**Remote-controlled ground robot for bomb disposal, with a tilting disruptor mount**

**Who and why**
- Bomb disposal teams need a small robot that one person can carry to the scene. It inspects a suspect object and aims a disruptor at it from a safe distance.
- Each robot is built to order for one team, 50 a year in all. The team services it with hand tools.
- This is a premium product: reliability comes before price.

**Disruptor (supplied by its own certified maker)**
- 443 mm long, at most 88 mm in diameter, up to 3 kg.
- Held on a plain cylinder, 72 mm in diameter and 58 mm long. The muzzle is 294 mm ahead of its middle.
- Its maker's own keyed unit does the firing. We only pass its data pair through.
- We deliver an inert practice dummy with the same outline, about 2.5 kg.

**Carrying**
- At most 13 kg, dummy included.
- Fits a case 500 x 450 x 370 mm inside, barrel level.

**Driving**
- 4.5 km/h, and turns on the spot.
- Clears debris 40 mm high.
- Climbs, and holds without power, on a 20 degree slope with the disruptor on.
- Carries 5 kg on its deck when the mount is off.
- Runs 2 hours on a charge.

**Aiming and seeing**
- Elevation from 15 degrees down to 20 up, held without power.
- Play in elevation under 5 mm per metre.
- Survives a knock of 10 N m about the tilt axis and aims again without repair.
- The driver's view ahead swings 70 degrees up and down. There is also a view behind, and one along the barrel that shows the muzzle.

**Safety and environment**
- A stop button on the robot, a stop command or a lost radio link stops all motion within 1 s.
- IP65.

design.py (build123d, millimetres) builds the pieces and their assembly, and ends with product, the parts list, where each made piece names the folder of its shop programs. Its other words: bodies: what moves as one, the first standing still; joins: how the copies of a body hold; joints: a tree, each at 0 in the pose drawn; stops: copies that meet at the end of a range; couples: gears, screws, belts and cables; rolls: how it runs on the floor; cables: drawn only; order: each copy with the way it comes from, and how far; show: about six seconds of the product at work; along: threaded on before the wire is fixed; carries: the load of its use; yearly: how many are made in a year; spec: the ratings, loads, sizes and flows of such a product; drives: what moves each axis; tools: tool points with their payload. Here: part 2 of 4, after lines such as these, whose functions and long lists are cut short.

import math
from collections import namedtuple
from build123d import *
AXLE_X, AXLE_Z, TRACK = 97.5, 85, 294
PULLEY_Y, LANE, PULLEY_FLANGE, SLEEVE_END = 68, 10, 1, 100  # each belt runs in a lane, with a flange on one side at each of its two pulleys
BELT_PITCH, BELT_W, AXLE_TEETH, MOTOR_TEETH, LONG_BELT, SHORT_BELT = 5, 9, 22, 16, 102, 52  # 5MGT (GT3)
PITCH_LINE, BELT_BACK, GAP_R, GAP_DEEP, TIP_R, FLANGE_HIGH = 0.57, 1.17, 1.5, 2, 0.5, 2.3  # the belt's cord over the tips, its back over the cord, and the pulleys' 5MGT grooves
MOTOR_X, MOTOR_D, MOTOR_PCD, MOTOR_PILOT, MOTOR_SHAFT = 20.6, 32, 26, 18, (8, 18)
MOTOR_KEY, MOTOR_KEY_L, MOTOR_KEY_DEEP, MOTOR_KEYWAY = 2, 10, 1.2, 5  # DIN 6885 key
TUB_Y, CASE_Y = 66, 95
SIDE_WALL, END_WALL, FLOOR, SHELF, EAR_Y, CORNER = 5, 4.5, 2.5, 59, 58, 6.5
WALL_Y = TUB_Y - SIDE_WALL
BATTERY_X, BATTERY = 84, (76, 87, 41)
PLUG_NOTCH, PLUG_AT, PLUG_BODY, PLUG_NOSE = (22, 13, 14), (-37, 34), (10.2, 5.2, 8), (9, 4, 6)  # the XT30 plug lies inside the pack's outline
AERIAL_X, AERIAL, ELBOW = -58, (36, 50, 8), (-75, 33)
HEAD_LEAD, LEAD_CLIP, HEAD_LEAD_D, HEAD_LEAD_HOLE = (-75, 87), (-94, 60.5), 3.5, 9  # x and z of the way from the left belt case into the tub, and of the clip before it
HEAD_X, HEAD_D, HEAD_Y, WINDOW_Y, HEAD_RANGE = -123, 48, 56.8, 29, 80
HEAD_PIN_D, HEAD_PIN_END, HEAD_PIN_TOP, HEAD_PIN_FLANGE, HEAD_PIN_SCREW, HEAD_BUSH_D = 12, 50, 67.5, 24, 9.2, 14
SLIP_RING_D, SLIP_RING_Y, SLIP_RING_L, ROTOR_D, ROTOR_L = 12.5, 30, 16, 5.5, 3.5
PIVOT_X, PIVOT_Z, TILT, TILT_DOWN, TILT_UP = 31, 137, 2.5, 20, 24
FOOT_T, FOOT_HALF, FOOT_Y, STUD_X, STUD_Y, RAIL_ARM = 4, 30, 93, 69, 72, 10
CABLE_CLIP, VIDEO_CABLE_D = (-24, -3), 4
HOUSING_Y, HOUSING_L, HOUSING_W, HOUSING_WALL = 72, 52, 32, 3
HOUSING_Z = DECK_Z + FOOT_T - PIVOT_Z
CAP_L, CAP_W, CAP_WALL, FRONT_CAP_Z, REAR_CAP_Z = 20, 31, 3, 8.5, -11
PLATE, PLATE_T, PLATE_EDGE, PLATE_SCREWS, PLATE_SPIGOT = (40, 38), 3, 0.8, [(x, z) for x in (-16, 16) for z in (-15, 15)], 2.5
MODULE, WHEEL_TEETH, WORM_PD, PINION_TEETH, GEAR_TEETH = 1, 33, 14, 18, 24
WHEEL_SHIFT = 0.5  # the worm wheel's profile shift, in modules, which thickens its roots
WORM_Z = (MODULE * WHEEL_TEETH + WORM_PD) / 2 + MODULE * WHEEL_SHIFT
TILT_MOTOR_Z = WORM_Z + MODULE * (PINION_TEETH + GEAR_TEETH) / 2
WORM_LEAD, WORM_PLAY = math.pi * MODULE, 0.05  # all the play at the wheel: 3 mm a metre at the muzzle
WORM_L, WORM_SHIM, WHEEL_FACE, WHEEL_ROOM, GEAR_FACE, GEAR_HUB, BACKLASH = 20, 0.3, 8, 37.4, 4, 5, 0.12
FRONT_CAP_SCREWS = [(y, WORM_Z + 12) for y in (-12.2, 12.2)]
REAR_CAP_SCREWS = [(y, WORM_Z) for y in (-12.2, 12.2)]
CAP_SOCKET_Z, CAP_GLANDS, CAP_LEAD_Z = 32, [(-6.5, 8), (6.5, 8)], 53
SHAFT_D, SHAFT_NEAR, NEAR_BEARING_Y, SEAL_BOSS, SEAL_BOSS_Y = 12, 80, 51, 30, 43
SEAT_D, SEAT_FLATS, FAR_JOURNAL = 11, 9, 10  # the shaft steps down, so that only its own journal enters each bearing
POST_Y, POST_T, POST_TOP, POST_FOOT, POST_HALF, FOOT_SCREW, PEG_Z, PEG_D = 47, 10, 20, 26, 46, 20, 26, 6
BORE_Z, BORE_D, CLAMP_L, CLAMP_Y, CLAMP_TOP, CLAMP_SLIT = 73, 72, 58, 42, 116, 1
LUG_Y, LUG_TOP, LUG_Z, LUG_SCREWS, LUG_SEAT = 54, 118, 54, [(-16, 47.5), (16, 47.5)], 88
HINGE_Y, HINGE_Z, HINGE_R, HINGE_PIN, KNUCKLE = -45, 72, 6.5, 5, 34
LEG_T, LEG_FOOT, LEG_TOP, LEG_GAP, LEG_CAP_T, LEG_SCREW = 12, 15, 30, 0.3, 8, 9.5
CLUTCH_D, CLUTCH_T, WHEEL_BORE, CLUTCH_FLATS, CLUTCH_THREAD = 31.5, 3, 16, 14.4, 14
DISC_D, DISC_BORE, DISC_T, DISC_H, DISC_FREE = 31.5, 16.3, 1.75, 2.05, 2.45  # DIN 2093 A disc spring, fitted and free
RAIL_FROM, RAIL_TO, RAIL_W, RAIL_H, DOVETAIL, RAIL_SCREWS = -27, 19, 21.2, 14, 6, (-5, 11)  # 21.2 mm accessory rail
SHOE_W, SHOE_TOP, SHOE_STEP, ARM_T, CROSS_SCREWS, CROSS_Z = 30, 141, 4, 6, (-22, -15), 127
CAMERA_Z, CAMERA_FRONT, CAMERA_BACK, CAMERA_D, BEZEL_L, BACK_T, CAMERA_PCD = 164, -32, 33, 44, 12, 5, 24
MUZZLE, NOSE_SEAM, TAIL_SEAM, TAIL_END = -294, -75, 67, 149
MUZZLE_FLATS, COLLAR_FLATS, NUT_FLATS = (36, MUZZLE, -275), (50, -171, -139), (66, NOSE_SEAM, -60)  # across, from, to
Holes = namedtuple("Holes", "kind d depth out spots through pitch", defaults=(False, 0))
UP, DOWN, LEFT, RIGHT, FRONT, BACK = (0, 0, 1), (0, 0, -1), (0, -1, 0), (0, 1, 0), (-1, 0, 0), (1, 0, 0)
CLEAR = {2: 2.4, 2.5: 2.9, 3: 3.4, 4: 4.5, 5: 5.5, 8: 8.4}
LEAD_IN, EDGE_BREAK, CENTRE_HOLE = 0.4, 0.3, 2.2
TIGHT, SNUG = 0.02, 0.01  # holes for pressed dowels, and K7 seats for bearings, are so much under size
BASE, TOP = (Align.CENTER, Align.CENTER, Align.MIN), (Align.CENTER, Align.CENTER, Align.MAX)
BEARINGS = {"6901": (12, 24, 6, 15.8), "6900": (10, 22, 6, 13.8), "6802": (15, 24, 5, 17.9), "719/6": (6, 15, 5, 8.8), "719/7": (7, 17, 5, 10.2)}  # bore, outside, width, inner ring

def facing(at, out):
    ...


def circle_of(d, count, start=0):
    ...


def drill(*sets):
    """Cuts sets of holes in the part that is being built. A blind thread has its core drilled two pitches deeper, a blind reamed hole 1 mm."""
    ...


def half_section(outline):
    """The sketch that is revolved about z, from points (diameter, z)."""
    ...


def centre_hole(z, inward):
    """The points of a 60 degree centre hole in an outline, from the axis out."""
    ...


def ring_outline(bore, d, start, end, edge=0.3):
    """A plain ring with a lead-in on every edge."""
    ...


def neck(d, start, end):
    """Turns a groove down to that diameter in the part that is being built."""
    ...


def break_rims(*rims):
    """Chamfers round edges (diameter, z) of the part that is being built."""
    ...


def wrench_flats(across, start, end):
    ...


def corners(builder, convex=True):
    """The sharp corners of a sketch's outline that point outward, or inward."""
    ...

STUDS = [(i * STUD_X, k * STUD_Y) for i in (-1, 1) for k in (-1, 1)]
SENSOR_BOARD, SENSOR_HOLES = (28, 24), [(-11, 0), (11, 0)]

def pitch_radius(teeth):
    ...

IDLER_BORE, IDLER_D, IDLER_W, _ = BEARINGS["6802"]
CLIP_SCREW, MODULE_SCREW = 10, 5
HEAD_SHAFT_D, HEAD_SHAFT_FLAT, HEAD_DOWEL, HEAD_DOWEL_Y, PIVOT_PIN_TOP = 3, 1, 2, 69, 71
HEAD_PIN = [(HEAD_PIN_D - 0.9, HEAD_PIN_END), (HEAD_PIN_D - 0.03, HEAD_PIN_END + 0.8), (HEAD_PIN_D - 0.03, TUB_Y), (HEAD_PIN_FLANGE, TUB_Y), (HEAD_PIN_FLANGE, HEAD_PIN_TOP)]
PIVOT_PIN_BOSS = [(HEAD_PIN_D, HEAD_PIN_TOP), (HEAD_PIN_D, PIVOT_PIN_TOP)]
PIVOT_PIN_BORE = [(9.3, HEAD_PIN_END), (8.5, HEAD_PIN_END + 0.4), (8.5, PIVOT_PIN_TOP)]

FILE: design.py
LEAD_PIN_BORE = [(9, HEAD_PIN_END), (8, HEAD_PIN_END + 0.5), (8, HEAD_PIN_TOP - 0.5), (9, HEAD_PIN_TOP)]  # the slip ring's lead goes through the left pin with its plugs on
HEAD_PIN_GROOVES = [(HEAD_PIN_D - 1.6, y - 0.65, y + 0.65) for y in (HEAD_Y - 0.5, TUB_Y - 2)]  # for 10 x 1 O-rings, in the bush and in the tub's ear
LEAD_PIN_HOLES = [Holes("drill", CLEAR[3], HEAD_PIN_TOP - TUB_Y, UP, [(-HEAD_PIN_SCREW, 0, HEAD_PIN_TOP)], True)]
HEAD_PIN_HOLES = [*LEAD_PIN_HOLES, Holes("ream", HEAD_DOWEL - TIGHT, HEAD_PIN_D, RIGHT, [(0, HEAD_PIN_D / 2, HEAD_DOWEL_Y)], True)]


def head_pin(rest, holes):
    with BuildPart() as pin:
        revolve(half_section([*HEAD_PIN, *rest]), Axis.Z)
        for groove in HEAD_PIN_GROOVES:
            neck(*groove)
        drill(*holes)
    return pin.part


def make_head_pivot_pin():
    return head_pin(PIVOT_PIN_BOSS + PIVOT_PIN_BORE[::-1], HEAD_PIN_HOLES)


def make_head_lead_pin():
    return head_pin(LEAD_PIN_BORE[::-1], LEAD_PIN_HOLES)


# ================================================================ Pedestal and tilt drive
FOOT_SCREWS = [(k * FOOT_SCREW, y) for y in (-HOUSING_Y, POST_Y + POST_T / 2) for k in (-1, 1)]
FOOT_HOLES = [Holes("sunk", 4, FOOT_T, DOWN, [(x, y, 0) for x, y in FOOT_SCREWS], True), Holes("tap", 3, FOOT_T, UP, [(*CABLE_CLIP, FOOT_T)], True)]


def make_module_foot():
    with BuildPart() as foot:
        with BuildSketch() as plan:
            Rectangle(2 * FOOT_HALF, 2 * FOOT_Y)
            with Locations((0, STUD_Y), (0, -STUD_Y)):
                SlotCenterToCenter(2 * STUD_X, 2 * RAIL_ARM)
            fillet(corners(plan) + corners(plan, False), 4)
            with Locations((0, -4)):
                RectangleRounded(2 * FOOT_HALF - 24, 82, 8, mode=Mode.SUBTRACT)
            with Locations(*STUDS):
                Circle(CLEAR[5] / 2, mode=Mode.SUBTRACT)
        extrude(amount=FOOT_T)
        drill(*FOOT_HOLES)
    return foot.part


def arch(width, bottom, inset=0, corner=0):
    """The section of the tilt housing and its caps, in y and z: round about the motor, square below."""
    with BuildSketch() as section:
        with Locations((0, TILT_MOTOR_Z)):
            Circle(width / 2 - inset)
            Rectangle(width - 2 * inset, TILT_MOTOR_Z - bottom - inset, align=(Align.CENTER, Align.MAX))
        if corner:
            fillet(section.vertices().group_by(Axis.Y)[0], corner)
    return section.sketch


# The housing has its origin in the middle of the worm wheel; its caps and the plate have theirs on the faces that meet the housing, in line with that point.
HALF_L, HALF_W = HOUSING_L / 2, HOUSING_W / 2
NEAR_SEAT, BOSS_END, ROOM_END = HOUSING_Y - NEAR_BEARING_Y, HOUSING_Y - SEAL_BOSS_Y, HALF_W - HOUSING_WALL
TILT_MOTOR_SCREWS = [(y, TILT_MOTOR_Z + z) for y, z in circle_of(17, 4, 45)]
HOUSING_LEAD_HOLE = Holes("drill", 4, 12, BACK, [(HALF_L, -9.5, 5)], True)  # the sensor's lead
TILT_MOTOR_HOLES = Holes("sunk", 2.5, HOUSING_WALL, FRONT, [(-HALF_L, y, z) for y, z in TILT_MOTOR_SCREWS], True)
HOUSING_JIG_HOLES = [HOUSING_LEAD_HOLE, Holes("tap", 2.5, 6, BACK, [(HALF_L, y, z) for y, z in REAR_CAP_SCREWS]), Holes("tap", 4, 7, DOWN, [(k * FOOT_SCREW, 0, HOUSING_Z) for k in (-1, 1)])]
HOUSING_HOLES = [
    Holes("counterbore", 22.4, HOUSING_L - HOUSING_WALL, BACK, [(HALF_L, 0, TILT_MOTOR_Z)]),
    Holes("seat", 17 - SNUG, 6, BACK, [(HALF_L, 0, WORM_Z)]),  # 719/7 bearing
    Holes("pointed", 16.5, HOUSING_L - HOUSING_WALL - 5.5, BACK, [(HALF_L, 0, WORM_Z)]),  # the worm and the front bearing pass freely; the drill's point leads into the seat
    Holes("counterbore", 15 - SNUG, HOUSING_L - HOUSING_WALL, BACK, [(HALF_L, 0, WORM_Z)]),  # 719/6 bearing
    Holes("drill", 12.1, HOUSING_WALL, FRONT, [(-HALF_L, 0, TILT_MOTOR_Z)], True),
    Holes("drill", 13, HOUSING_WALL, FRONT, [(-HALF_L, 0, WORM_Z)], True),
    TILT_MOTOR_HOLES,
    Holes("tap", 2.5, 6, FRONT, [(-HALF_L, y, z) for y, z in FRONT_CAP_SCREWS]),
    Holes("counterbore", WHEEL_ROOM, HALF_W + ROOM_END, LEFT, [(0, -HALF_W, 0)]),
    Holes("seat", 24 - SNUG, NEAR_SEAT - ROOM_END, LEFT, [(0, ROOM_END, 0)]),  # 6901 bearing
    Holes("counterbore", 20, BOSS_END - 7 - NEAR_SEAT, LEFT, [(0, NEAR_SEAT, 0)], True),
    Holes("seat", 22, 7, RIGHT, [(0, BOSS_END, 0)]),  # 12 x 22 x 7 shaft seal, H8
    Holes("tap", 2.5, 6, LEFT, [(x, -HALF_W, z) for x, z in PLATE_SCREWS])]


def make_tilt_housing():
    with BuildPart() as housing:
        extrude(Plane.YZ * arch(HOUSING_W, HOUSING_Z), amount=HALF_L, both=True)
        with BuildSketch(Plane.XZ):
            Circle(SEAL_BOSS / 2)
        extrude(amount=BOSS_END, dir=RIGHT)
        drill(*HOUSING_HOLES, *HOUSING_JIG_HOLES)
    return housing.part


def cap_holes(screws):
    return Holes("drill", CLEAR[2.5], CAP_L, UP, [(y, z, CAP_L) for y, z in screws], True)


FRONT_CAP_HOLES = [cap_holes(FRONT_CAP_SCREWS)]
REAR_CAP_HOLES = [cap_holes(REAR_CAP_SCREWS), Holes("tap", 8, CAP_WALL + 1, UP, [(0, CAP_SOCKET_Z, CAP_L)], True, 0.75),
                  Holes("tap", 8, CAP_WALL + 1, UP, [(y, z, CAP_L) for y, z in CAP_GLANDS], True, 1), Holes("drill", 4, CAP_WALL + 1, UP, [(0, CAP_LEAD_Z, CAP_L)], True)]


def make_front_cap():
    with BuildSketch() as room:  # round the two spur gears
        for z, teeth in ((WORM_Z, GEAR_TEETH), (TILT_MOTOR_Z, PINION_TEETH)):
            with Locations((0, z)):
                Circle(MODULE * (teeth + 2) / 2 + 0.8)
    with BuildPart() as cap:
        extrude(arch(CAP_W, FRONT_CAP_Z, corner=5), amount=CAP_L)
        chamfer(cap.edges().group_by(Axis.Z)[-1], PLATE_EDGE)
        extrude(room.sketch, amount=CAP_L - CAP_WALL, mode=Mode.SUBTRACT)
        drill(*FRONT_CAP_HOLES)
    return cap.part


def make_rear_cap():
    with BuildSketch() as room:
        add(arch(CAP_W, REAR_CAP_Z, 2.5))
        with Locations(*REAR_CAP_SCREWS):
            Circle(5.2, mode=Mode.SUBTRACT)  # these bosses also hold the worm's rear bearing, through a shim on its outer ring
        fillet(corners(room), 3.2)
    with BuildPart() as cap:
        extrude(arch(CAP_W, REAR_CAP_Z, corner=5), amount=CAP_L)
        chamfer(cap.edges().group_by(Axis.Z)[-1], PLATE_EDGE)
        extrude(room.sketch, amount=CAP_L - CAP_WALL - 1, mode=Mode.SUBTRACT)
        drill(*REAR_CAP_HOLES)
    return cap.part


PLATE_HOLES = [Holes("drill", CLEAR[2.5], PLATE_T, UP, [(x, y, 0) for x, y in PLATE_SCREWS], True), Holes("tap", 2, 3, UP, [(x, y, PLATE_SPIGOT) for x, y in SENSOR_HOLES])]


def make_side_plate():
    with BuildPart() as plate:
        with BuildSketch():
            RectangleRounded(*PLATE, 3)
        extrude(amount=-PLATE_T)
        chamfer(plate.edges().group_by(Axis.Z)[0], PLATE_EDGE)
        Cylinder(WHEEL_ROOM / 2 - 0.05, PLATE_SPIGOT, align=BASE)
        drill(*PLATE_HOLES)
    return plate.part


LEG_END = LEG_GAP - SEAT_FLATS / 2
LEG_LEAN = math.atan2(CLAMP_L / 2 - LEG_FOOT, LEG_TOP - LEG_END)


def peg_spot(tilt, way):
    """Where a peg meets the front (way -1) or rear (way 1) edge of the cradle's leg at that tilt, PEG_Z up the leg."""
    off = PEG_D / 2 + 0.05
    edge = Vector(way * (LEG_FOOT + (PEG_Z - LEG_END) * math.tan(LEG_LEAN) + off * math.cos(LEG_LEAN)), 0, PEG_Z - off * math.sin(LEG_LEAN)).rotate(Axis.Y, tilt)
    return edge.X, edge.Z


PEGS = [peg_spot(-TILT_DOWN, -1), peg_spot(TILT_UP, 1)]
FAR_BEARING_Y = POST_Y + POST_T - BEARINGS["6900"][2]
POST_HOLES = [Holes("seat", 22 - SNUG, POST_Y + POST_T - FAR_BEARING_Y, RIGHT, [(0, POST_Y + POST_T, 0)]),  # 6900 bearing
              Holes("counterbore", 19, FAR_BEARING_Y - POST_Y, RIGHT, [(0, FAR_BEARING_Y, 0)], True),
              Holes("ream", PEG_D - TIGHT, POST_T, RIGHT, [(x, POST_Y + POST_T, z) for x, z in PEGS], True),
              Holes("tap", 4, 7, DOWN, [(k * FOOT_SCREW, POST_Y + POST_T / 2, HOUSING_Z) for k in (-1, 1)])]


def make_far_post():
    half = [(POST_FOOT, HOUSING_Z), (POST_FOOT, HOUSING_Z + 10), (POST_HALF, 6), (POST_HALF, POST_TOP)]
    with BuildPart() as post:
        with BuildSketch(Plane.XZ.offset(-POST_Y)) as side:
            Polygon(*half, *[(-x, z) for x, z in half[::-1]], align=None)
            fillet(side.vertices().filter_by_position(Axis.Y, HOUSING_Z + 1, POST_TOP), CORNER)
        extrude(amount=POST_T, dir=RIGHT)
        drill(*POST_HOLES)
    return post.part


def involute_teeth(teeth, pitch_d):
    """A 20 degree involute gear with a tooth on +x."""
    pressure, r = math.radians(20), pitch_d / 2
    base, root, tip = r * math.cos(pressure), r - 1.25 * MODULE, r + MODULE

    def half_angle(radius):
        a = math.acos(min(base / radius, 1))
        return (math.pi / teeth - BACKLASH / r) / 2 + math.tan(pressure) - pressure - math.tan(a) + a

    with BuildSketch() as gear:
        with BuildLine():
            for n in range(teeth):
                middle = 2 * math.pi * n / teeth
                spot = lambda radius, way, step=0: (radius * math.cos(a := middle + 2 * math.pi * step / teeth + way * half_angle(radius)), radius * math.sin(a))
                for way in (-1, 1):
                    ThreePointArc(spot(max(base, root), way), spot(r, way), spot(tip, way))
                    if base > root:
                        Line(spot(root, way), spot(base, way))
                RadiusArc(spot(tip, -1), spot(tip, 1), -tip)
                RadiusArc(spot(root, 1), spot(root, -1, 1), -root)
        make_face()
    return gear.sketch


GEAR_HUB_D, SET_SCREW_Z = 14, GEAR_FACE + GEAR_HUB / 2
GEAR_HOLES = [Holes("tap", 3, 5.8, RIGHT, [(0, GEAR_HUB_D / 2, SET_SCREW_Z)], True)]
PINION_BORE, GEAR_BORE = 4, 5


def spur_gear(teeth, bore):
    with BuildPart() as gear:
        extrude(involute_teeth(teeth, MODULE * teeth), amount=GEAR_FACE)
        Cylinder(GEAR_HUB_D / 2, GEAR_FACE + GEAR_HUB, align=BASE)
        Cylinder(bore / 2, GEAR_FACE + GEAR_HUB, align=BASE, mode=Mode.SUBTRACT)
        drill(*GEAR_HOLES)
    return gear.part


def make_tilt_pinion():
    return spur_gear(PINION_TEETH, PINION_BORE)


def make_tilt_gear():
    return spur_gear(GEAR_TEETH, GEAR_BORE)


GEAR_X = -HALF_L - 0.5
WORM_TIP, WORM_D, WORM_NECK = GEAR_X - GEAR_FACE - GEAR_HUB, WORM_PD + 2 * MODULE, 9.8
WORM_SHOULDER = HOUSING_WALL + 5 - HALF_L
WORM_FRONT = [(GEAR_BORE - 0.8, WORM_TIP), (GEAR_BORE - 0.02, WORM_TIP + 0.4), (GEAR_BORE - 0.02, GEAR_X), (5.6, GEAR_X), (6, GEAR_X + 0.5), (6, WORM_SHOULDER), (8.6, WORM_SHOULDER), (WORM_NECK, WORM_SHOULDER + 1)]
WORM_END = HALF_L - WORM_SHIM
WORM_REAR = [(6.2, WORM_END), (7, WORM_END - 0.4), (7, WORM_END - 5), (WORM_NECK, WORM_END - 5)]
WORM_BLANK = [(WORM_NECK, WORM_L / 2 + 2), (11.5, WORM_L / 2 + 2), (WORM_D, WORM_L / 2 - 0.5)]
WORM_DEPTH, WORM_FLAT = 2.25 * MODULE, (GEAR_BORE / 2 - 0.5, WORM_TIP, WORM_TIP + GEAR_HUB)
WORM_ROOT = WORM_LEAD / 2 + WORM_PLAY - 2.5 * MODULE * math.tan(math.radians(20))


def make_worm():
    root, mouth = WORM_D / 2 - WORM_DEPTH, WORM_ROOT + 2 * (WORM_DEPTH + 0.3) * math.tan(math.radians(20))
    with BuildPart() as turn:
        with BuildLine():
            Helix(WORM_LEAD, WORM_LEAD, WORM_PD / 2)
        with BuildSketch(Plane.XZ):
            Polygon((root, -WORM_ROOT / 2), (WORM_D / 2 + 0.3, -mouth / 2), (WORM_D / 2 + 0.3, mouth / 2), (root, WORM_ROOT / 2), align=None)
        sweep(is_frenet=True)
    with BuildPart() as worm:
        revolve(half_section([*centre_hole(WORM_TIP, 1), *WORM_FRONT, *[(d, -z) for d, z in WORM_BLANK], *WORM_BLANK[::-1], *WORM_REAR[::-1], (0, WORM_END)]), Axis.Z)
        for k in range(-5, 4):
            add(Pos(0, 0, (k + 0.5) * WORM_LEAD) * turn.part, mode=Mode.SUBTRACT)
        with Locations((0, WORM_FLAT[0], WORM_TIP)):
            Box(GEAR_BORE, 1, GEAR_HUB, align=(Align.CENTER, Align.MIN, Align.MIN), mode=Mode.SUBTRACT)
    return worm.part


# The cradle is clamped to the shaft, whose magnet so always shows its true angle. The worm wheel drives the shaft through a slip clutch: a disc spring squeezes it
# between the shaft's flange and a plate on two flats. The nut seats on the spring alone. After ten slips to bed the faces in, it is turned until the wheel slips at 9 +- 0.3 N m,
# more than the drive gives and well under what the teeth bear, and locked by its set screw. Turned too far, it meets the end of the wheel's seat before the spring is flat.
# The shaft and what sits on it are measured along z from the robot's middle plane.
FLANGE_Y, CLUTCH_Y = -HOUSING_Y - WHEEL_FACE / 2, -HOUSING_Y + WHEEL_FACE / 2
NUT_T, NUT_TRAVEL, SHAFT_SHIM = 5, 0.2, 0.5
NUT_Y, NEAR_FACE, SHAFT_FAR = CLUTCH_Y + CLUTCH_T + DISC_H, -NEAR_BEARING_Y - BEARINGS["6901"][2], POST_Y + POST_T
NUT_END, SEAT_END, SHAFT_THREAD = NUT_Y + NUT_T, NUT_Y - NUT_TRAVEL, NEAR_FACE - SHAFT_SHIM
SHAFT_RELIEF = (CLUTCH_THREAD - 1.4, SEAT_END, SEAT_END + 1.3)  # M14 x 1
TILT_SHAFT = [(FAR_JOURNAL - 1, SHAFT_FAR), (FAR_JOURNAL, SHAFT_FAR - 0.5), (FAR_JOURNAL, POST_Y), (SEAT_D, POST_Y - 1), (SEAT_D, -CLAMP_Y - 0.5), (SHAFT_D, -CLAMP_Y - 2), (SHAFT_D, SHAFT_THREAD),
              (CLUTCH_THREAD - 1.2, SHAFT_THREAD), (CLUTCH_THREAD, SHAFT_THREAD - 0.6), (CLUTCH_THREAD, SEAT_END), (WHEEL_BORE - 0.4, SEAT_END), (WHEEL_BORE - 0.02, SEAT_END - 0.3), (WHEEL_BORE - 0.02, FLANGE_Y), (CLUTCH_D, FLANGE_Y)]
SHAFT_FLANGE = [(CLUTCH_D - 0.8, -SHAFT_NEAR), (CLUTCH_D, 0.4 - SHAFT_NEAR)]
SHAFT_FLATS = [(CLUTCH_FLATS, CLUTCH_Y - 0.5, SEAT_END), (SEAT_FLATS, -CLAMP_Y - 0.1, LEG_T - CLAMP_Y + 0.1), (SEAT_FLATS, CLAMP_Y - LEG_T - 0.1, CLAMP_Y + 0.1)]  # across, from, to
MAGNET_T, MAGNET_SUNK = 2.5, 1.5
SHAFT_END_HOLES = [Holes("tap", 5, 10, UP, [(0, 0, SHAFT_FAR)]), Holes("counterbore", 6.05, MAGNET_SUNK, DOWN, [(0, 0, -SHAFT_NEAR)])]


def make_tilt_shaft():
    with BuildPart() as shaft:
        revolve(half_section([(0, SHAFT_FAR), *TILT_SHAFT, *SHAFT_FLANGE[::-1], (0, -SHAFT_NEAR)]), Axis.Z)
        neck(*SHAFT_RELIEF)
        for flats in SHAFT_FLATS:
            wrench_flats(*flats)
        drill(*SHAFT_END_HOLES)
    return shaft.part


def make_clutch_plate():
    with BuildSketch() as hole:
        Circle(WHEEL_BORE / 2 + 0.1)
        Rectangle(CLUTCH_FLATS + 0.2, CLUTCH_D, mode=Mode.INTERSECT)
    with BuildPart() as plate:
        with BuildSketch():
            Circle(DISC_D / 2 + 0.25)
            add(hole.sketch, mode=Mode.SUBTRACT)
        extrude(amount=CLUTCH_T)
    return plate.part


NUT_D, CLUTCH_NUT_FLATS = 21.5, (19, NUT_Y, NUT_END)
NUT_SCREW = Holes("tap", 3, (NUT_D - CLUTCH_THREAD) / 2 + 1, RIGHT, [(0, NUT_D / 2, NUT_Y + NUT_T / 2)], True)


def make_clutch_nut():
    with BuildPart() as nut:
        revolve(half_section([(CLUTCH_THREAD, NUT_END), (NUT_D, NUT_END), (NUT_D, NUT_Y), (CLUTCH_THREAD, NUT_Y)]), Axis.Z)
        wrench_flats(*CLUTCH_NUT_FLATS)
        drill(NUT_SCREW)
    return nut.part


# ================================================================ Clamp, aiming camera and dummy
HINGE_HOLES = [Holes("ream", HINGE_PIN - TIGHT, (CLAMP_L - KNUCKLE) / 2, (k, 0, 0), [(k * CLAMP_L / 2, HINGE_Y, HINGE_Z)], True) for k in (-1, 1)]
LEG_Y = CLAMP_Y - LEG_T / 2
CRADLE_HOLES = [*HINGE_HOLES, Holes("tap", 4, 9, DOWN, [(i * LEG_SCREW, k * LEG_Y, LEG_END) for i in (-1, 1) for k in (-1, 1)]),
                Holes("tap", 5, 12, UP, [(x, y, BORE_Z - CLAMP_SLIT / 2) for x, y in LUG_SCREWS])]

def clamp_half(outline, way):
    """The section of a half of the clamp, with the knuckle of its hinge; way is 1 for the lower half and -1 for the cap."""
    y = -CLAMP_Y - CORNER
    z = HINGE_Z - way * math.sqrt((HINGE_R + CORNER) ** 2 - (y - HINGE_Y) ** 2)
    lip = (0.2 - BORE_D / 2, BORE_Z - way * CLAMP_SLIT / 2)
    slope = math.atan2(lip[1] - HINGE_Z, lip[0] - HINGE_Y) + way * math.acos(HINGE_R / math.dist(lip, (HINGE_Y, HINGE_Z)))
    with BuildSketch() as section:
        Polygon(*[(HINGE_Y, HINGE_Z), (y, z), (-CLAMP_Y, z), (-CLAMP_Y, HINGE_Z)][::way], align=None)
        with Locations((y, z)):
            Circle(CORNER, mode=Mode.SUBTRACT)  # the knuckle blends into the side
        Polygon(*outline, align=None)
        with Locations((HINGE_Y, HINGE_Z)):
            Circle(HINGE_R)
        Polygon(*[(HINGE_Y, lip[1]), lip, (HINGE_Y + HINGE_R * math.cos(slope), HINGE_Z + HINGE_R * math.sin(slope))][::way], align=None)  # it slopes to the bore, so that the cap can swing
        with Locations((0, BORE_Z)):
            Circle(BORE_D / 2, mode=Mode.SUBTRACT)
        if way > 0:
            fillet(corners(section, False), CORNER)
    return section.sketch


def make_cradle():
    top, inner = BORE_Z - CLAMP_SLIT / 2, CLAMP_Y - LEG_T
    outline = [(-CLAMP_Y, LEG_END), (-inner, LEG_END), (-inner, LEG_TOP), (inner, LEG_TOP), (inner, LEG_END), (CLAMP_Y, LEG_END), (CLAMP_Y, LUG_Z), (LUG_Y, LUG_Z), (LUG_Y, top), (-CLAMP_Y, top)]
    with BuildPart() as cradle:
        extrude(Plane.YZ * clamp_half(outline, 1), amount=CLAMP_L / 2, both=True)
        with BuildSketch(Plane.XZ):  # the legs taper to the shaft, and drop over its flats
            Polygon((LEG_FOOT, LEG_END), (CLAMP_L / 2, LEG_TOP), (CLAMP_L / 2, CLAMP_TOP), (-CLAMP_L / 2, CLAMP_TOP), (-CLAMP_L / 2, LEG_TOP), (-LEG_FOOT, LEG_END), align=None)
            Rectangle(SEAT_D + 0.05, SEAT_FLATS, mode=Mode.SUBTRACT)
        extrude(amount=LUG_Y + 1, both=True, mode=Mode.INTERSECT)
        with Locations((0, HINGE_Y, HINGE_Z - HINGE_R - 0.5)):  # room for the cap's knuckle
            Box(KNUCKLE + 0.2, 30, 20, align=BASE, mode=Mode.SUBTRACT)
        drill(*CRADLE_HOLES)
    return cradle.part


LEG_CAP_HOLES = [Holes("sunk", 4, LEG_CAP_T, UP, [(k * LEG_SCREW, 0, LEG_CAP_T) for k in (-1, 1)], True)]


def make_leg_cap():
    with BuildPart() as cap:
        with BuildSketch():
            RectangleRounded(2 * LEG_FOOT, LEG_T, 2)
        extrude(amount=LEG_CAP_T)
        drill(*LEG_CAP_HOLES)
    return cap.part


CLAMP_CAP_HOLES = [Holes("drill", HINGE_PIN + 0.05, KNUCKLE, FRONT, [(-KNUCKLE / 2, HINGE_Y, HINGE_Z)], True),
                   Holes("drill", 9, LUG_TOP - LUG_SEAT, UP, [(x, y, LUG_TOP) for x, y in LUG_SCREWS]),
                   Holes("drill", CLEAR[5], LUG_SEAT - BORE_Z, UP, [(x, y, LUG_SEAT) for x, y in LUG_SCREWS], True),
                   Holes("tap", 4, CLAMP_TOP - BORE_Z - BORE_D / 2 + 0.5, UP, [(x, 0, CLAMP_TOP) for x in RAIL_SCREWS], True)]


def make_clamp_cap():
    under = BORE_Z + CLAMP_SLIT / 2
    outline = [(-CLAMP_Y, under), (LUG_Y, under), (LUG_Y, LUG_TOP), (CLAMP_Y, LUG_TOP), (CLAMP_Y, CLAMP_TOP), (-CLAMP_Y, CLAMP_TOP)]
    with BuildPart() as cap:
        extrude(Plane.YZ * clamp_half(outline, -1), amount=CLAMP_L / 2, both=True)
        with Locations(*[(k * (KNUCKLE / 2 + 10), HINGE_Y, HINGE_Z + HINGE_R + 0.5) for k in (-1, 1)]):  # room for the cradle's knuckles
            Box(20, 30, 20, align=TOP, mode=Mode.SUBTRACT)
        drill(*CLAMP_CAP_HOLES)
    return cap.part


RAIL_TOP, DOVETAIL_PLAY = CLAMP_TOP + RAIL_H, 0.06
RAIL_NECK = RAIL_W + 0.6 - 2 * DOVETAIL * math.tan(math.radians(30))
SPOT_FACE_D, SPOT_FACE_Y = 4, 8  # flats in the dovetail's flank, on which the cross screws' holes start
RAIL_SIDE_HOLES = [Holes("counterbore", SPOT_FACE_D, RAIL_W / 2 - SPOT_FACE_Y, LEFT, [(x, -RAIL_W / 2, CROSS_Z) for x in CROSS_SCREWS]),
                   Holes("tap", 3, 6, LEFT, [(x, -SPOT_FACE_Y, CROSS_Z) for x in CROSS_SCREWS])]
RAIL_HOLES = [Holes("drill", 7.5, 7.5, UP, [(x, 0, RAIL_TOP) for x in RAIL_SCREWS]), Holes("drill", CLEAR[4], RAIL_H - 7.5, UP, [(x, 0, RAIL_TOP - 7.5) for x in RAIL_SCREWS], True)]


def dovetail(play=0):
    half = [(RAIL_NECK / 2 + play, RAIL_TOP - DOVETAIL), (RAIL_W / 2 + 0.3 + play, RAIL_TOP)]
    with BuildSketch(Plane.YZ) as section:
        Polygon(*half, *[(-y, z) for y, z in half[::-1]], align=None)
    return section.sketch


def make_camera_rail():
    with BuildPart() as rail:
        extrude(dovetail(), amount=CLAMP_L / 2, both=True)
        with Locations((0, 0, CLAMP_TOP)):
            Box(CLAMP_L, RAIL_W, RAIL_H - DOVETAIL, align=BASE)
        with Locations((RAIL_FROM, 0, CLAMP_TOP)):
            Box(RAIL_TO - RAIL_FROM, RAIL_W, RAIL_H, align=(Align.MIN, Align.CENTER, Align.MIN), mode=Mode.INTERSECT)
        drill(*RAIL_HOLES, *RAIL_SIDE_HOLES)
    return rail.part


SHOE_Z, ARM_SCREWS = RAIL_TOP - DOVETAIL + 0.2, [(k * 8, RAIL_TOP + ARM_T / 2) for k in (-1, 1)]
SHOE_HOLES = [Holes("drill", CLEAR[3], SHOE_W / 2, LEFT, [(x, -SHOE_W / 2, CROSS_Z) for x in CROSS_SCREWS]),
              Holes("tap", 3, 6, BACK, [(CAMERA_BACK, y, z) for y, z in ARM_SCREWS])]


def make_camera_foot():
    with BuildPart() as foot:
        with BuildSketch(Plane.XZ):
            Polygon((RAIL_FROM, SHOE_Z), (RAIL_TO, SHOE_Z), (RAIL_TO, RAIL_TOP), (CAMERA_BACK, RAIL_TOP), (CAMERA_BACK, RAIL_TOP + ARM_T), (SHOE_STEP, RAIL_TOP + ARM_T), (SHOE_STEP, SHOE_TOP), (RAIL_FROM, SHOE_TOP), align=None)
        extrude(amount=SHOE_W / 2, both=True)
        extrude(Pos(0, DOVETAIL_PLAY, 0) * dovetail(DOVETAIL_PLAY), amount=CLAMP_L / 2, both=True, mode=Mode.SUBTRACT)  # the cross screws draw the left flank tight
        drill(*SHOE_HOLES)
    return foot.part


CAMERA_SCREWS = circle_of(CAMERA_PCD, 4, 45)
CAMERA_BRACKET_HOLES = [Holes("drill", CLEAR[3], BACK_T, UP, [(x, y, BACK_T) for x, y in CAMERA_SCREWS + [(y, z - CAMERA_Z) for y, z in ARM_SCREWS]], True),
                        Holes("tap", 8, BACK_T, UP, [(0, 0, BACK_T)], True, 0.75)]


def make_camera_bracket():
    with BuildPart() as bracket:
        with BuildSketch() as outline:
            Circle(CAMERA_D / 2)
            Rectangle(CAMERA_D, CAMERA_Z - RAIL_TOP, align=(Align.CENTER, Align.MAX))
            fillet(outline.vertices().group_by(Axis.Y)[0], 3)
        extrude(amount=BACK_T)
        drill(*CAMERA_BRACKET_HOLES)
    return bracket.part


# The camera's tube and bezel, and the dummy, are measured along z from the middle of the clamp.
BEZEL_END, TUBE_FRONT, TUBE_D, TUBE_BORE, TUBE_FLOOR, GLASS_D, GLASS_Z = CAMERA_FRONT + BEZEL_L, -27, 43, 35, 28, 36, CAMERA_FRONT + 1.2
TUBE_SPIGOT = [(38.6, TUBE_FRONT), (40, TUBE_FRONT + 0.7), (40, BEZEL_END), (TUBE_D - 0.8, BEZEL_END), (TUBE_D, BEZEL_END + 0.4)]  # M40 x 1
TUBE_RELIEF, TUBE_BAND = (38.4, BEZEL_END - 2, BEZEL_END), (42, 21, 26)  # diameter, from, to
TUBE_HOLES = [Holes("drill", CLEAR[3], CAMERA_BACK - TUBE_FLOOR, UP, [(x, y, CAMERA_BACK) for x, y in CAMERA_SCREWS], True)]
BEZEL_OUT = [(CAMERA_D - 1.6, CAMERA_FRONT), (CAMERA_D, CAMERA_FRONT + 0.8), (CAMERA_D, BEZEL_END - 0.4), (CAMERA_D - 0.8, BEZEL_END)]
BEZEL_SEAT = [(GLASS_D + 0.2, GLASS_Z + 2), (GLASS_D + 0.2, GLASS_Z), (34, GLASS_Z), (34, CAMERA_FRONT)]
BEZEL_RELIEF = (40.4, GLASS_Z + 2, GLASS_Z + 4)


def make_camera_tube():
    with BuildPart() as tube:
        revolve(half_section([*TUBE_SPIGOT, (TUBE_D, CAMERA_BACK), (12, CAMERA_BACK), (12, TUBE_FLOOR), (TUBE_BORE, TUBE_FLOOR), (TUBE_BORE, TUBE_FRONT)]), Axis.Z)
        neck(*TUBE_RELIEF)
        neck(*TUBE_BAND)
        drill(*TUBE_HOLES)
    return tube.part


def make_camera_bezel():
    d, start, end = BEZEL_RELIEF
    with BuildPart() as bezel:
        revolve(half_section([*BEZEL_OUT, (40, BEZEL_END), (40, end), (d, end), (d, start), *BEZEL_SEAT]), Axis.Z)
    return bezel.part


# The dummy has the outline and the estimated mass of the certified disruptor, which its own maker supplies. It has no working inside
NOSE_STUD, NOSE_RECESS = (16, 20), (25, 40)  # diameter, length
NOSE_FRONT = [(40, MUZZLE), (41, MUZZLE + 0.5), (46, -171), (54, -171), (56, -170), (56, -149)]
NOSE_BACK = [(13, NOSE_SEAM + NOSE_STUD[1]), (16, NOSE_SEAM + NOSE_STUD[1] - 1.5), (16, NOSE_SEAM), (53, NOSE_SEAM), (49, -92), (49, -139), (56, -149)]
NOSE_RELIEF = (13, NOSE_SEAM, NOSE_SEAM + 4)
BODY_OUT = [(62, NOSE_SEAM), (71, -72), (80, -52), (82, -52), (82, -40), (76, -31), (76, -CLAMP_L / 2 - 0.2), (82, CLAMP_L / 2 + 0.2), (82, 62), (80, 63), (80, TAIL_SEAM)]
WAIST, BODY_ROOM, TAIL_THREAD, TAIL_SPIGOT, TAIL_ROOM = (BORE_D, -CLAMP_L / 2 - 0.2, CLAMP_L / 2 + 0.2), (62, 98), 68, 14, (60, 52)  # the rooms set the mass
BODY_RELIEF = (68.6, TAIL_SEAM - TAIL_SPIGOT - 5, TAIL_SEAM - TAIL_SPIGOT - 1)
BODY_HOLES = [Holes("tap", 16, 23, DOWN, [(0, 0, NOSE_SEAM)])]
TAIL_FRONT = [(65, TAIL_SEAM - TAIL_SPIGOT), (TAIL_THREAD, TAIL_SEAM - TAIL_SPIGOT + 1.5), (TAIL_THREAD, TAIL_SEAM), (86, TAIL_SEAM), (88, TAIL_SEAM + 1)]  # M68 x 2
TAIL_BACK = [(50, TAIL_END), (52, TAIL_END - 1), (52, 112), (79, 112), (84, 109.5), (84, 103), (86, 103), (86, 79), (88, 79)]
TAIL_RELIEF, TAIL_RING = (65, TAIL_SEAM - 4, TAIL_SEAM), (81, 103, 105)
NOSE_RIMS = [NOSE_BACK[3], (NOSE_RECESS[0], MUZZLE)]  # the square edges, which are broken: shoulder and recess
BODY_RIMS = [BODY_OUT[3], BODY_OUT[6], BODY_OUT[7], BODY_OUT[-1]]  # knurl, both ends of the waist, open end
TAIL_RIMS = [(TAIL_BACK[4][0], TAIL_RING[2]), TAIL_BACK[6], TAIL_BACK[-1]]  # both sides of the ring groove, knurl


def make_dummy_nose():
    with BuildPart() as nose:
        revolve(half_section([(0, MUZZLE), *NOSE_FRONT, *NOSE_BACK[-2::-1], (0, NOSE_BACK[0][1])]), Axis.Z)
        neck(*NOSE_RELIEF)
        drill(Holes("drill", *NOSE_RECESS, DOWN, [(0, 0, MUZZLE)]))
        break_rims(*NOSE_RIMS)
        for wide, start, end in (MUZZLE_FLATS, COLLAR_FLATS):
            wrench_flats(wide, start, end)
            with BuildSketch(Plane.XZ):  # the front edges of the flats are broken
                with Locations((-wide / 2, start), (wide / 2, start)):
                    RegularPolygon(EDGE_BREAK, 4)
            extrude(amount=wide / 2, both=True, mode=Mode.SUBTRACT)
    return nose.part


def make_dummy_body():
    (room, deep), (d, start, end) = BODY_ROOM, BODY_RELIEF
    with BuildPart() as body:
        revolve(half_section([(0, NOSE_SEAM), *BODY_OUT, (TAIL_THREAD, TAIL_SEAM), (TAIL_THREAD, end), (d, end), (d, start), (room, start), (room, TAIL_SEAM - deep), (0, TAIL_SEAM - deep)]), Axis.Z)
        neck(*WAIST)
        break_rims(*BODY_RIMS)
        drill(*BODY_HOLES)
        wrench_flats(*NUT_FLATS)
    return body.part


def make_dummy_tail():
    (room, deep), start = TAIL_ROOM, TAIL_FRONT[0][1]
    with BuildPart() as tail:
        revolve(half_section([(room, start), *TAIL_FRONT, *TAIL_BACK[::-1], (0, TAIL_END), (0, start + deep), (room, start + deep)]), Axis.Z)
        neck(*TAIL_RELIEF)
        neck(*TAIL_RING)
        break_rims(*TAIL_RIMS)
    return tail.part


# ================================================================ Bought parts
def turned(*outline):
    with BuildPart() as part:
        revolve(half_section(outline), Axis.Z)
    return part.part


def make_screw(standard, d, length):
    head, high, key = {"ISO4762": {3: (5.5, 3, 2.5), 4: (7, 4, 3), 5: (8.5, 5, 4), 2: (3.8, 2, 1.5)}, "ISO7380": {2.5: (4.7, 1.4, 1.5), 3: (5.7, 1.65, 2), 4: (7.6, 2.2, 2.5)},
                       "ISO10642": {2.5: (5.6, 0, 1.5), 3: (6.72, 0, 2), 4: (8.96, 0, 2.5), 5: (11.2, 0, 3)}, "ISO4026": {2.5: (2.5, 0, 1.3), 3: (3, 0, 1.5)}}[standard][d]
    top = {"ISO4762": [(d, 0), (head, 0), (head, 0.9 * high), (0.91 * head, high)], "ISO7380": [(d, 0), (head, 0), (head, 0.15 * high), (0.75 * head, 0.7 * high), (0.44 * head, high)],
           "ISO10642": [(d, (d - head) / 2), (head, 0)], "ISO4026": [(d, 0)]}[standard]
    with BuildPart() as screw:
        revolve(half_section([(0, -length), (0.77 * d, -length), (d, 0.115 * d - length), *top, (0, high)]), Axis.Z)
        with BuildSketch(Plane.XY.offset(high)):
            RegularPolygon(key / 2, 6, major_radius=False)
        extrude(amount=-0.4 * d, mode=Mode.SUBTRACT)
    return screw.part


def make_dowel(d, length):
    return turned((0, 0), (d - 0.6, 0), (d, 0.4), (d, length - 0.4), (d - 0.6, length), (0, length))


def make_ring(bore, d, width):
    return turned((bore, 0), (d, 0), (d, width), (bore, width))


def make_inner_ring(name):
    bore, _, width, shoulder = BEARINGS[name]
    return make_ring(bore, shoulder, width)


def make_outer_ring(name):
    _, d, width, shoulder = BEARINGS[name]
    return turned((shoulder + 0.4, 0.3), (d - 3.4, 0.3), (d - 3.4, 0), (d, 0), (d, width), (d - 3.4, width), (d - 3.4, width - 0.3), (shoulder + 0.4, width - 0.3))


def make_nut(d, across, high, collar=0):
    with BuildPart() as nut:
        with BuildSketch():
            RegularPolygon(across / 2, 6, major_radius=False)
        extrude(amount=high)
        if collar:
            Cylinder(across / 2 - 0.4, high + collar, align=BASE)
        Cylinder(d / 2, high + collar, align=BASE, mode=Mode.SUBTRACT)
    return nut.part


STANDOFF_M = 3  # both threads, major diameter
STANDOFF_PITCH = 0.5  # thread pitch
STANDOFF_L = 6  # length of the hexagon, the height that it gives
STANDOFF_STUD = 5  # stud length
STANDOFF_AF = 5.5  # width across flats
STANDOFF_DEPTH = 4.5  # female thread depth


def make_board_spacer():
    up, down = (Align.CENTER, Align.CENTER, Align.MIN), (Align.CENTER, Align.CENTER, Align.MAX)
    with BuildPart() as standoff:
        Cylinder(0.59 * STANDOFF_AF, STANDOFF_L, align=up)
        chamfer(standoff.edges().filter_by(GeomType.CIRCLE), 0.08 * STANDOFF_AF)  # turned ends, which cut the hexagon's corners
        with BuildSketch():
            RegularPolygon(STANDOFF_AF / 2, 6, major_radius=False, rotation=30)
        extrude(amount=STANDOFF_L, mode=Mode.INTERSECT)
        with Locations((0, 0, STANDOFF_L)):
            Cylinder(STANDOFF_M / 2, STANDOFF_DEPTH, align=down, mode=Mode.SUBTRACT)  # female thread, at its major diameter
        Cylinder(STANDOFF_M / 2 - 0.65 * STANDOFF_PITCH, 1.5 * STANDOFF_PITCH, align=down)  # undercut
        with Locations((0, 0, -1.5 * STANDOFF_PITCH)):
            Cylinder(STANDOFF_M / 2, STANDOFF_STUD - 1.5 * STANDOFF_PITCH, align=down)  # stud
        chamfer(standoff.edges().group_by(Axis.Z)[0], 0.6 * STANDOFF_PITCH)
    return standoff.part


FEATHER_CHAMFER = 0.2  # chamfer of the long edges


def make_feather_key(size, length):
    with BuildPart() as key:
        with BuildSketch():
            SlotOverall(length, size)
        extrude(amount=size)
        chamfer(key.faces().sort_by(Axis.Z)[0].edges() + key.faces().sort_by(Axis.Z)[-1].edges(), FEATHER_CHAMFER)
    return key.part


SOCKET_A = [(-1.077, 2.96), (-2.728, 1.575), (-3.102, -0.547), (-2.025, -2.413), (-0.0, -3.15), (2.025, -2.413), (3.102, -0.547), (2.728, 1.575), (1.077, 2.96), (0.0, 1.2), (-1.039, -0.6), (1.039, -0.6)], 0.76  # contacts' places, and the plug's pin diameter
SOCKET_B = [*circle_of(5.5, 4, 45), (0, 0)], 1  # the same for coding B, five pins
SOCKET_KEYW = 0.9
SOCKET_MATE = 12  # inner thread, which takes the screw of a cable plug with pins, pitch 1 mm
SOCKET_CORE = 8.4  # insert diameter
SOCKET_DEEP = 9  # depth of the room for the plug
SOCKET_THREAD = 16  # thread in the panel
SOCKET_FACE = 4  # front end above the seat
SOCKET_TAIL = 15  # housing behind the seat
SOCKET_CUP = 4  # length of the solder ends
SOCKET_L = 23  # length overall
SOCKET_FLANGE = 20  # flange diameter
SOCKET_FZ = 0  # where the flange begins
SOCKET_FT = 4  # flange thickness
SOCKET_NUT = 19  # nut across flats
SOCKET_NZ = -5  # where the nut begins
SOCKET_NUTT = 3  # nut thickness


def make_socket_shell():
    with BuildPart() as shell:
        with Locations((0, 0, -SOCKET_TAIL)):
            Cylinder(SOCKET_THREAD / 2, SOCKET_TAIL + SOCKET_FACE, align=(Align.CENTER, Align.CENTER, Align.MIN))
        with Locations((0, 0, SOCKET_FZ)):
            Cylinder(SOCKET_FLANGE / 2, SOCKET_FT, align=(Align.CENTER, Align.CENTER, Align.MIN))
        chamfer(shell.faces().sort_by(Axis.Z)[-1].edges(), 0.4)
        Cylinder(SOCKET_MATE / 2, 3 * SOCKET_L, mode=Mode.SUBTRACT)
    return shell.part


def make_socket_insert(spots, pin_d, rib=False):
    with BuildPart() as insert:
        with Locations((0, 0, -SOCKET_TAIL)):
            Cylinder(SOCKET_MATE / 2 - 0.03, SOCKET_TAIL + SOCKET_FACE - SOCKET_DEEP, align=(Align.CENTER, Align.CENTER, Align.MIN))
            Cylinder(SOCKET_CORE / 2, SOCKET_TAIL + SOCKET_FACE - 0.5, align=(Align.CENTER, Align.CENTER, Align.MIN))
        if rib:  # coding B has a rib, so that no A plug enters
            with Locations((0, SOCKET_CORE / 2, SOCKET_FACE - 0.5 - SOCKET_DEEP / 2)):
                Box(SOCKET_KEYW, 1.2, SOCKET_DEEP)
        else:  # coding A has a keyway
            with Locations((0, SOCKET_CORE / 2, SOCKET_FACE)):
                Box(SOCKET_KEYW, 0.7, 2 * SOCKET_DEEP, mode=Mode.SUBTRACT)
        with Locations(*spots):
            Cylinder(pin_d / 2 + 0.23, 3 * SOCKET_L, mode=Mode.SUBTRACT)
    return insert.part


def make_socket_contacts(spots, pin_d):
    with BuildPart() as contacts:
        with BuildSketch(Plane.XY.offset(-SOCKET_TAIL - SOCKET_CUP)):
            with Locations(*spots):
                Circle(pin_d / 2 + 0.2)
        extrude(amount=SOCKET_L - 0.8)
        for z, depth in ((SOCKET_FACE - 0.8, -SOCKET_DEEP), (-SOCKET_TAIL - SOCKET_CUP, SOCKET_CUP - 0.8)):  # for the plug's pins, and for the solder
            with BuildSketch(Plane.XY.offset(z)):
                with Locations(*spots):
                    Circle(pin_d / 2 + 0.02)
            extrude(amount=depth, mode=Mode.SUBTRACT)
    return contacts.part


def make_socket_nut():
    with BuildPart() as nut:
        with BuildSketch(Plane.XY.offset(SOCKET_NZ)):
            RegularPolygon(SOCKET_NUT / 2, 6, major_radius=False)
            Circle(SOCKET_THREAD / 2 + 0.04, mode=Mode.SUBTRACT)
        extrude(amount=SOCKET_NUTT)
    return nut.part


def make_o_ring(bore, cord):
    with BuildPart() as ring:
        Torus((bore + cord) / 2, cord / 2)
    return ring.part


def make_shaft_seal():
    return turned((21.3, 0), (22, 0.7), (22, 7), (19.4, 7), (19.2, 2), (16.2, 2), (16.2, 6.6), (15, 6.6), (11.6, 5), (14.9, 2), (15, 0))


def belt_half(count, *wheels):
    """So many teeth of a belt, over the top of pitch circles (x, y, radius), and under one whose radius is negative: the ends of the arcs on its back, and the outline of its teeth.
    Its straight runs take the stretch."""
    def spot(wheel, turn, h):
        return Vector(wheel[0] + (wheel[2] + h) * math.cos(turn), wheel[1] + (wheel[2] + h) * math.sin(turn))

    turns = [math.pi, *[math.atan2(b[1] - a[1], b[0] - a[0]) + math.acos((a[2] - b[2]) / math.dist(a[:2], b[:2])) for a, b in zip(wheels, wheels[1:])], 0]
    arcs = [wheel[2] * (a - b) for wheel, a, b in zip(wheels, turns, turns[1:])]
    runs = [(spot(b, turn, 0) - spot(a, turn, 0)).length for a, b, turn in zip(wheels, wheels[1:], turns[1:])]
    runs = [each * (count * BELT_PITCH - sum(arcs)) / sum(runs) for each in runs]

    def along(s, h):
        """s along the pitch line, h outside it."""
        for k, wheel in enumerate(wheels):
            if s <= arcs[k] or k == len(runs):
                return spot(wheel, turns[k] - s / wheel[2], h)
            s -= arcs[k] + runs[k]
            if s <= 0:
                end = spot(wheels[k + 1], turns[k + 1], h)
                return end + (end - spot(wheel, turns[k + 1], h)) * s / runs[k]

    tooth = [(-1.55, -0.62), (-1.15, -2), (0, -2.5), (1.15, -2), (1.55, -0.62)]
    back = [[spot(wheel, turn, BELT_BACK) for turn in (a, (a + b) / 2, b)] for wheel, a, b in zip(wheels, turns, turns[1:])]
    return back, [along(s, h) for k in range(count + 1) for u, h in tooth if 0 <= (s := k * BELT_PITCH + u) <= count * BELT_PITCH]


def make_belt(count, teeth, span, x, rise):
    """Round an axle's pulley at the origin and a pulley of that many teeth at span. An idler at x presses on the back of the upper run, or of the lower one if it lies under the axle."""
    first, second, idler = (0, 0, pitch_radius(AXLE_TEETH)), (span, 0, pitch_radius(teeth)), (x, abs(rise), -IDLER_D / 2 - BELT_BACK)
    plain, up = round(span / BELT_PITCH + (AXLE_TEETH + teeth) / 4), math.copysign(1, rise)
    with BuildPart() as belt:
        with BuildSketch():
            for way, half in ((-up, (plain, first, second)), (up, (count - plain, first, idler, second))):
                back, inside = belt_half(*half)
                back, inside = [[(p.X, way * p.Y) for p in arc] for arc in back], [(p.X, way * p.Y) for p in inside]
                with BuildLine():
                    for arc in back:
                        ThreePointArc(*arc)
                    for a, b in zip(back, back[1:]):
                        Line(a[-1], b[0])
                    Polyline(back[0][0], *inside, back[-1][-1])
                make_face()
        extrude(amount=BELT_W / 2, both=True, dir=UP)
    return belt.part


def gear_motor(outline, shaft, screws, thread, deep):
    with BuildPart() as motor:
        revolve(half_section(outline), Axis.Z)
        drill(Holes("drill", thread, deep, UP, [(x, y, 0) for x, y in screws]), Holes("drill", shaft + 0.2, 6, UP, [(0, 0, 2)]))
    return motor.part


def make_wheel_motor():
    return gear_motor([(0, 2), (MOTOR_PILOT, 2), (MOTOR_PILOT, 0), (MOTOR_D, 0), (MOTOR_D, -35), (MOTOR_D - 1, -35), (MOTOR_D - 1, -36), (MOTOR_D, -36), (MOTOR_D, -102), (26, -102), (26, -112), (28, -112), (28, -132), (0, -132)], MOTOR_SHAFT[0], circle_of(MOTOR_PCD, 4, 45), 3, 6)


def make_tilt_motor():
    return gear_motor([(0, 2), (12, 2), (12, 0), (22, 0), (22, -21.7), (21.9, -21.7), (21.9, -53.7), (7, -53.7), (7, -55.7), (0, -55.7)], 4, circle_of(17, 4, 45), 2.5, 4)


def shaft_outline(d, length):
    return half_section([(0, -4), (d, -4), (d, length - 0.4), (d - 0.8, length), (0, length)])


def make_motor_shaft(d, length, flat, plain):
    with BuildPart() as shaft:
        revolve(shaft_outline(d, length), Axis.Z)
        with Locations((flat, 0, plain)):
            Box(d, d, length, align=(Align.MIN, Align.CENTER, Align.MIN), mode=Mode.SUBTRACT)
    return shaft.part


MOTOR_KEY_AT = Plane((MOTOR_SHAFT[0] / 2 - MOTOR_KEY_DEEP, 0, PULLEY_Y + MOTOR_KEY_L / 2 - WALL_Y), x_dir=UP, z_dir=BACK)


def make_wheel_motor_shaft():
    with BuildPart() as shaft:
        revolve(shaft_outline(*MOTOR_SHAFT), Axis.Z)
        with BuildSketch(MOTOR_KEY_AT):
            SlotOverall(MOTOR_KEY_L, MOTOR_KEY)
        extrude(amount=MOTOR_KEY, mode=Mode.SUBTRACT)
    return shaft.part


ROTOR_Y = SLIP_RING_Y + SLIP_RING_L


def make_slip_ring():
    return turned((0, SLIP_RING_Y), (SLIP_RING_D, SLIP_RING_Y), (SLIP_RING_D, ROTOR_Y), (ROTOR_D + 0.2, ROTOR_Y), (ROTOR_D + 0.2, ROTOR_Y - 4), (0, ROTOR_Y - 4))


def make_slip_ring_rotor():
    return turned((0, ROTOR_Y - 4), (ROTOR_D, ROTOR_Y - 4), (ROTOR_D, ROTOR_Y + ROTOR_L), (0, ROTOR_Y + ROTOR_L))


def make_lead_liner():
    """It grips the rotor and its lead, and holds both still in the left pin."""
    start, end = ROTOR_Y + 0.5, ROTOR_Y + ROTOR_L
    return turned((ROTOR_D - 0.2, start), (7.6, start), (8.2, HEAD_PIN_END + 1), (8.2, HEAD_PIN_TOP), (10, HEAD_PIN_TOP), (10, HEAD_PIN_TOP + 1), (5.5, HEAD_PIN_TOP + 1),
                  (HEAD_LEAD_D, HEAD_PIN_TOP - 3), (HEAD_LEAD_D, end), (ROTOR_D - 0.2, end))


def make_head_motor():
    with BuildPart() as motor:
        Cylinder(6, 32, align=TOP)
        Box(10, 12, 32, align=TOP, mode=Mode.INTERSECT)
        Box(10, 12, 9, align=TOP)
        Cylinder(2, 0.8, align=BASE)
        drill(Holes("drill", 3.2, 4.8, UP, [(0, 0, 0.8)]))
    return motor.part


def block(size, corner, *holes):
    with BuildPart() as part:
        with BuildSketch():
            RectangleRounded(*size[:2], corner)
        extrude(amount=size[2])
        drill(*holes)
    return part.part


PACK_SOCKET = Location(Plane((PLUG_NOTCH[0] - BATTERY[0] / 2, *PLUG_AT), x_dir=UP, z_dir=FRONT))


def make_battery_plug():
    with BuildPart() as plug:
        Box(*PLUG_BODY, align=BASE)
        Box(*PLUG_NOSE, align=TOP)
    return plug.part


def make_battery():
    with BuildPart() as pack:
        add(block(BATTERY, 7))
        with Locations((-BATTERY[0] / 2, -BATTERY[1] / 2, BATTERY[2])):  # beside the upper three of its seven cells
            Box(*PLUG_NOTCH, align=(Align.MIN, Align.MIN, Align.MAX), mode=Mode.SUBTRACT)
        with Locations(PACK_SOCKET):
            Box(*PLUG_NOSE, align=TOP, mode=Mode.SUBTRACT)
    return pack.part


WHEEL_PD, WHEEL_D = MODULE * WHEEL_TEETH, MODULE * (WHEEL_TEETH + 2 * WHEEL_SHIFT + 2.8)


def wheel_gap(z):
    """The section of a gap of the worm wheel, toward -y: what a worm's thread sweeps at that height as the two roll together."""
    r, slope, twist = WHEEL_PD / 2, math.tan(math.radians(20)), WORM_LEAD / (2 * math.pi)
    root = WORM_Z - math.sqrt((WORM_D / 2 + 0.25 * MODULE) ** 2 - z ** 2)

    def flank_spot(high, way):
        w = WORM_Z - r - high
        out = math.hypot(w, z)
        x, meet = twist * math.atan2(z, w) + way * (WORM_LEAD / 4 - (out - WORM_PD / 2) * slope), -high / (twist * z / out ** 2 + way * slope * w / out)
        return Vector(0, -math.hypot(meet, r + high)).rotate(Axis.Z, math.degrees(math.atan2(meet, r + high) - (meet - x) / r))

    with BuildSketch(Plane.XY.offset(z)) as gap:
        with BuildLine():
            left, right = ([flank_spot(root - r + k * (r + (WHEEL_SHIFT + 1.3) * MODULE - root) / 4, way) for k in range(5)] for way in (-1, 1))
            Spline(*left), Spline(*right), Line(left[-1], right[-1])
            Polyline(left[0], left[0].normalized() * (root - 0.05), right[0].normalized() * (root - 0.05), right[0])
        make_face()
    return gap.sketch


def make_worm_wheel():
    with BuildPart() as gap:
        loft([wheel_gap(k * (WHEEL_FACE / 4 + 0.05)) for k in range(-2, 3)])
    with BuildPart() as wheel:
        revolve(half_section(ring_outline(WHEEL_BORE, WHEEL_D, -WHEEL_FACE / 2, WHEEL_FACE / 2)), Axis.Z)
        Torus(WORM_Z, WORM_PD / 2 - MODULE, mode=Mode.SUBTRACT)  # the throat
        with PolarLocations(0, WHEEL_TEETH):
            add(gap.part, mode=Mode.SUBTRACT)
    return wheel.part


CLIP_REACH, CLIP_WALL = 7.5, 0.8


def make_lead_clip(d):
    r = d / 2 + CLIP_WALL
    with BuildPart() as clip:
        with BuildSketch(Plane.YZ):
            with Locations((CLIP_REACH, r)):
                Circle(r)
            with Locations((CLIP_REACH, 0)):
                Rectangle(CLIP_REACH + 4, 2 * CLIP_WALL, align=(Align.MAX, Align.MIN))
            with Locations((CLIP_REACH, r)):
                Circle(d / 2, mode=Mode.SUBTRACT)
        extrude(amount=4, both=True)
        drill(Holes("drill", 3.2, 2 * CLIP_WALL, DOWN, [(0, 0, 0)]))
    return clip.part


def lead_bush(hole, long, wire, *spots):
    """A rubber bush for that hole, with a tight way for each wire."""
    with BuildPart() as bush:
        revolve(half_section([(0, -long), (hole - 0.2, -long), (hole + 0.6, 1 - long), (hole + 0.6, 0), (hole + 2.5, 0), (hole + 2.5, 1.5), (0, 1.5)]), Axis.Z)
        drill(Holes("drill", wire, long + 1.5, UP, [(x, y, 1.5) for x, y in spots]))
    return bush.part


def make_disc_spring():
    cone = DISC_H - DISC_T
    return turned((DISC_D, 0), (DISC_D, DISC_T), (DISC_BORE + 1, DISC_H), (DISC_BORE, DISC_H), (DISC_BORE, cone), (DISC_D - 1, 0))


MODULE_HOLES = Holes("drill", 2, 5, DOWN, [(0, k * MODULE_SCREW, 0) for k in (-1, 1)])


def make_head_camera():
    with BuildPart() as camera:
        add(block((19, 19, 12), 2, MODULE_HOLES))
        revolve(half_section([(0, 12), (12, 12), (12, 19), (14, 19), (14, 24), (10, 24), (9, 23), (0, 23.6)]), Axis.Z)
    return camera.part


def make_head_lamp():
    with BuildPart() as lamp:
        revolve(half_section([(0, 0), (15, 0), (15, 23), (14, 23), (5, 14), (0, 14)]), Axis.Z)
        drill(MODULE_HOLES)
    return lamp.part


def make_aiming_camera():
    with BuildPart() as camera:
        revolve(half_section([(0, 0), (32, 0), (32, 30), (22, 32), (22, 50), (18, 50), (17, 49), (0, 49.6)]), Axis.Z)
        drill(Holes("drill", 3, 6, DOWN, [(x, y, 0) for x, y in CAMERA_SCREWS]), Holes("drill", 12, 4, DOWN, [(0, 0, 0)]))
    return camera.part


def make_aerial():
    with BuildPart() as aerial:
        add(block(AERIAL, 3))
        chamfer(aerial.edges().group_by(Axis.Z)[-1], 1.5)
    return aerial.part


def make_aerial_elbow():
    with BuildPart() as elbow:
        revolve(half_section([(0, -7), (6, -7), (6, 0), (9, 0), (9, 2), (6, 2), (6, 17), (0, 17)]), Axis.Z)
        with Locations((0, 0, 14)):
            Cylinder(2, 8, rotation=(0, 90, 0), align=BASE)
    return elbow.part


def make_deck_plug(keyway=False):
    with BuildPart() as plug:
        revolve(half_section([(0, 8.3), (8.6, 8.3), (8.6, 0), (9.8, 0), (9.8, 20), (15, 20), (15, 23), (14, 24), (14, 27), (16, 28), (16, 38), (12, 44), (9, 50), (5, 50), (5, 44), (0, 44)]), Axis.Z)
        if keyway:  # coding B
            Box(SOCKET_KEYW + 0.2, SOCKET_MATE, 8.3, align=(Align.CENTER, Align.MIN, Align.MIN), mode=Mode.SUBTRACT)
    return plug.part


def make_deck_plug_ring():
    with BuildPart() as ring:
        revolve(half_section([(10, 0), (12, 0), (12, 8.5), (16, 8.5), (16, 12), (15, 12.5), (15, 14), (16, 14.5), (16, 20), (10, 20)]), Axis.Z)
        with PolarLocations(8, 24):
            with Locations((0, 0, 17.5)):
                Box(0.7, 0.7, 5, mode=Mode.SUBTRACT)
    return ring.part


# ================================================================ Places
def frame(at, out, x=BACK):
    return Location(Plane(at, x_dir=x, z_dir=out))


def across(x, z, side, y=0):
    """A place on an axis that runs across the robot, with z pointing out of that side."""
    return frame((x, side * y, z), (0, side, 0))


def mouths(holes, place=Location(), lift=0):
    return [place * facing(at, holes.out) * Pos(0, 0, lift) for at in holes.spots]


SIDES = (-1, 1)  # left, right
AXLES = [across(x, AXLE_Z, side) for side in SIDES for x in (-AXLE_X, AXLE_X)]  # front left, rear left, front right, rear right
WHEELS = [axle * Pos(0, 0, TRACK / 2) * Rot(0, 0, turn) for axle, turn in zip(AXLES, (300, 60, 0, 120))]
MOTORS = [across(-side * MOTOR_X, AXLE_Z, side, WALL_Y) for side in SIDES]
MOTOR_PULLEYS = [motor * Pos(0, 0, PULLEY_Y - WALL_Y) * Rot(0, 0, -90 * side) for motor, side in zip(MOTORS, SIDES)]
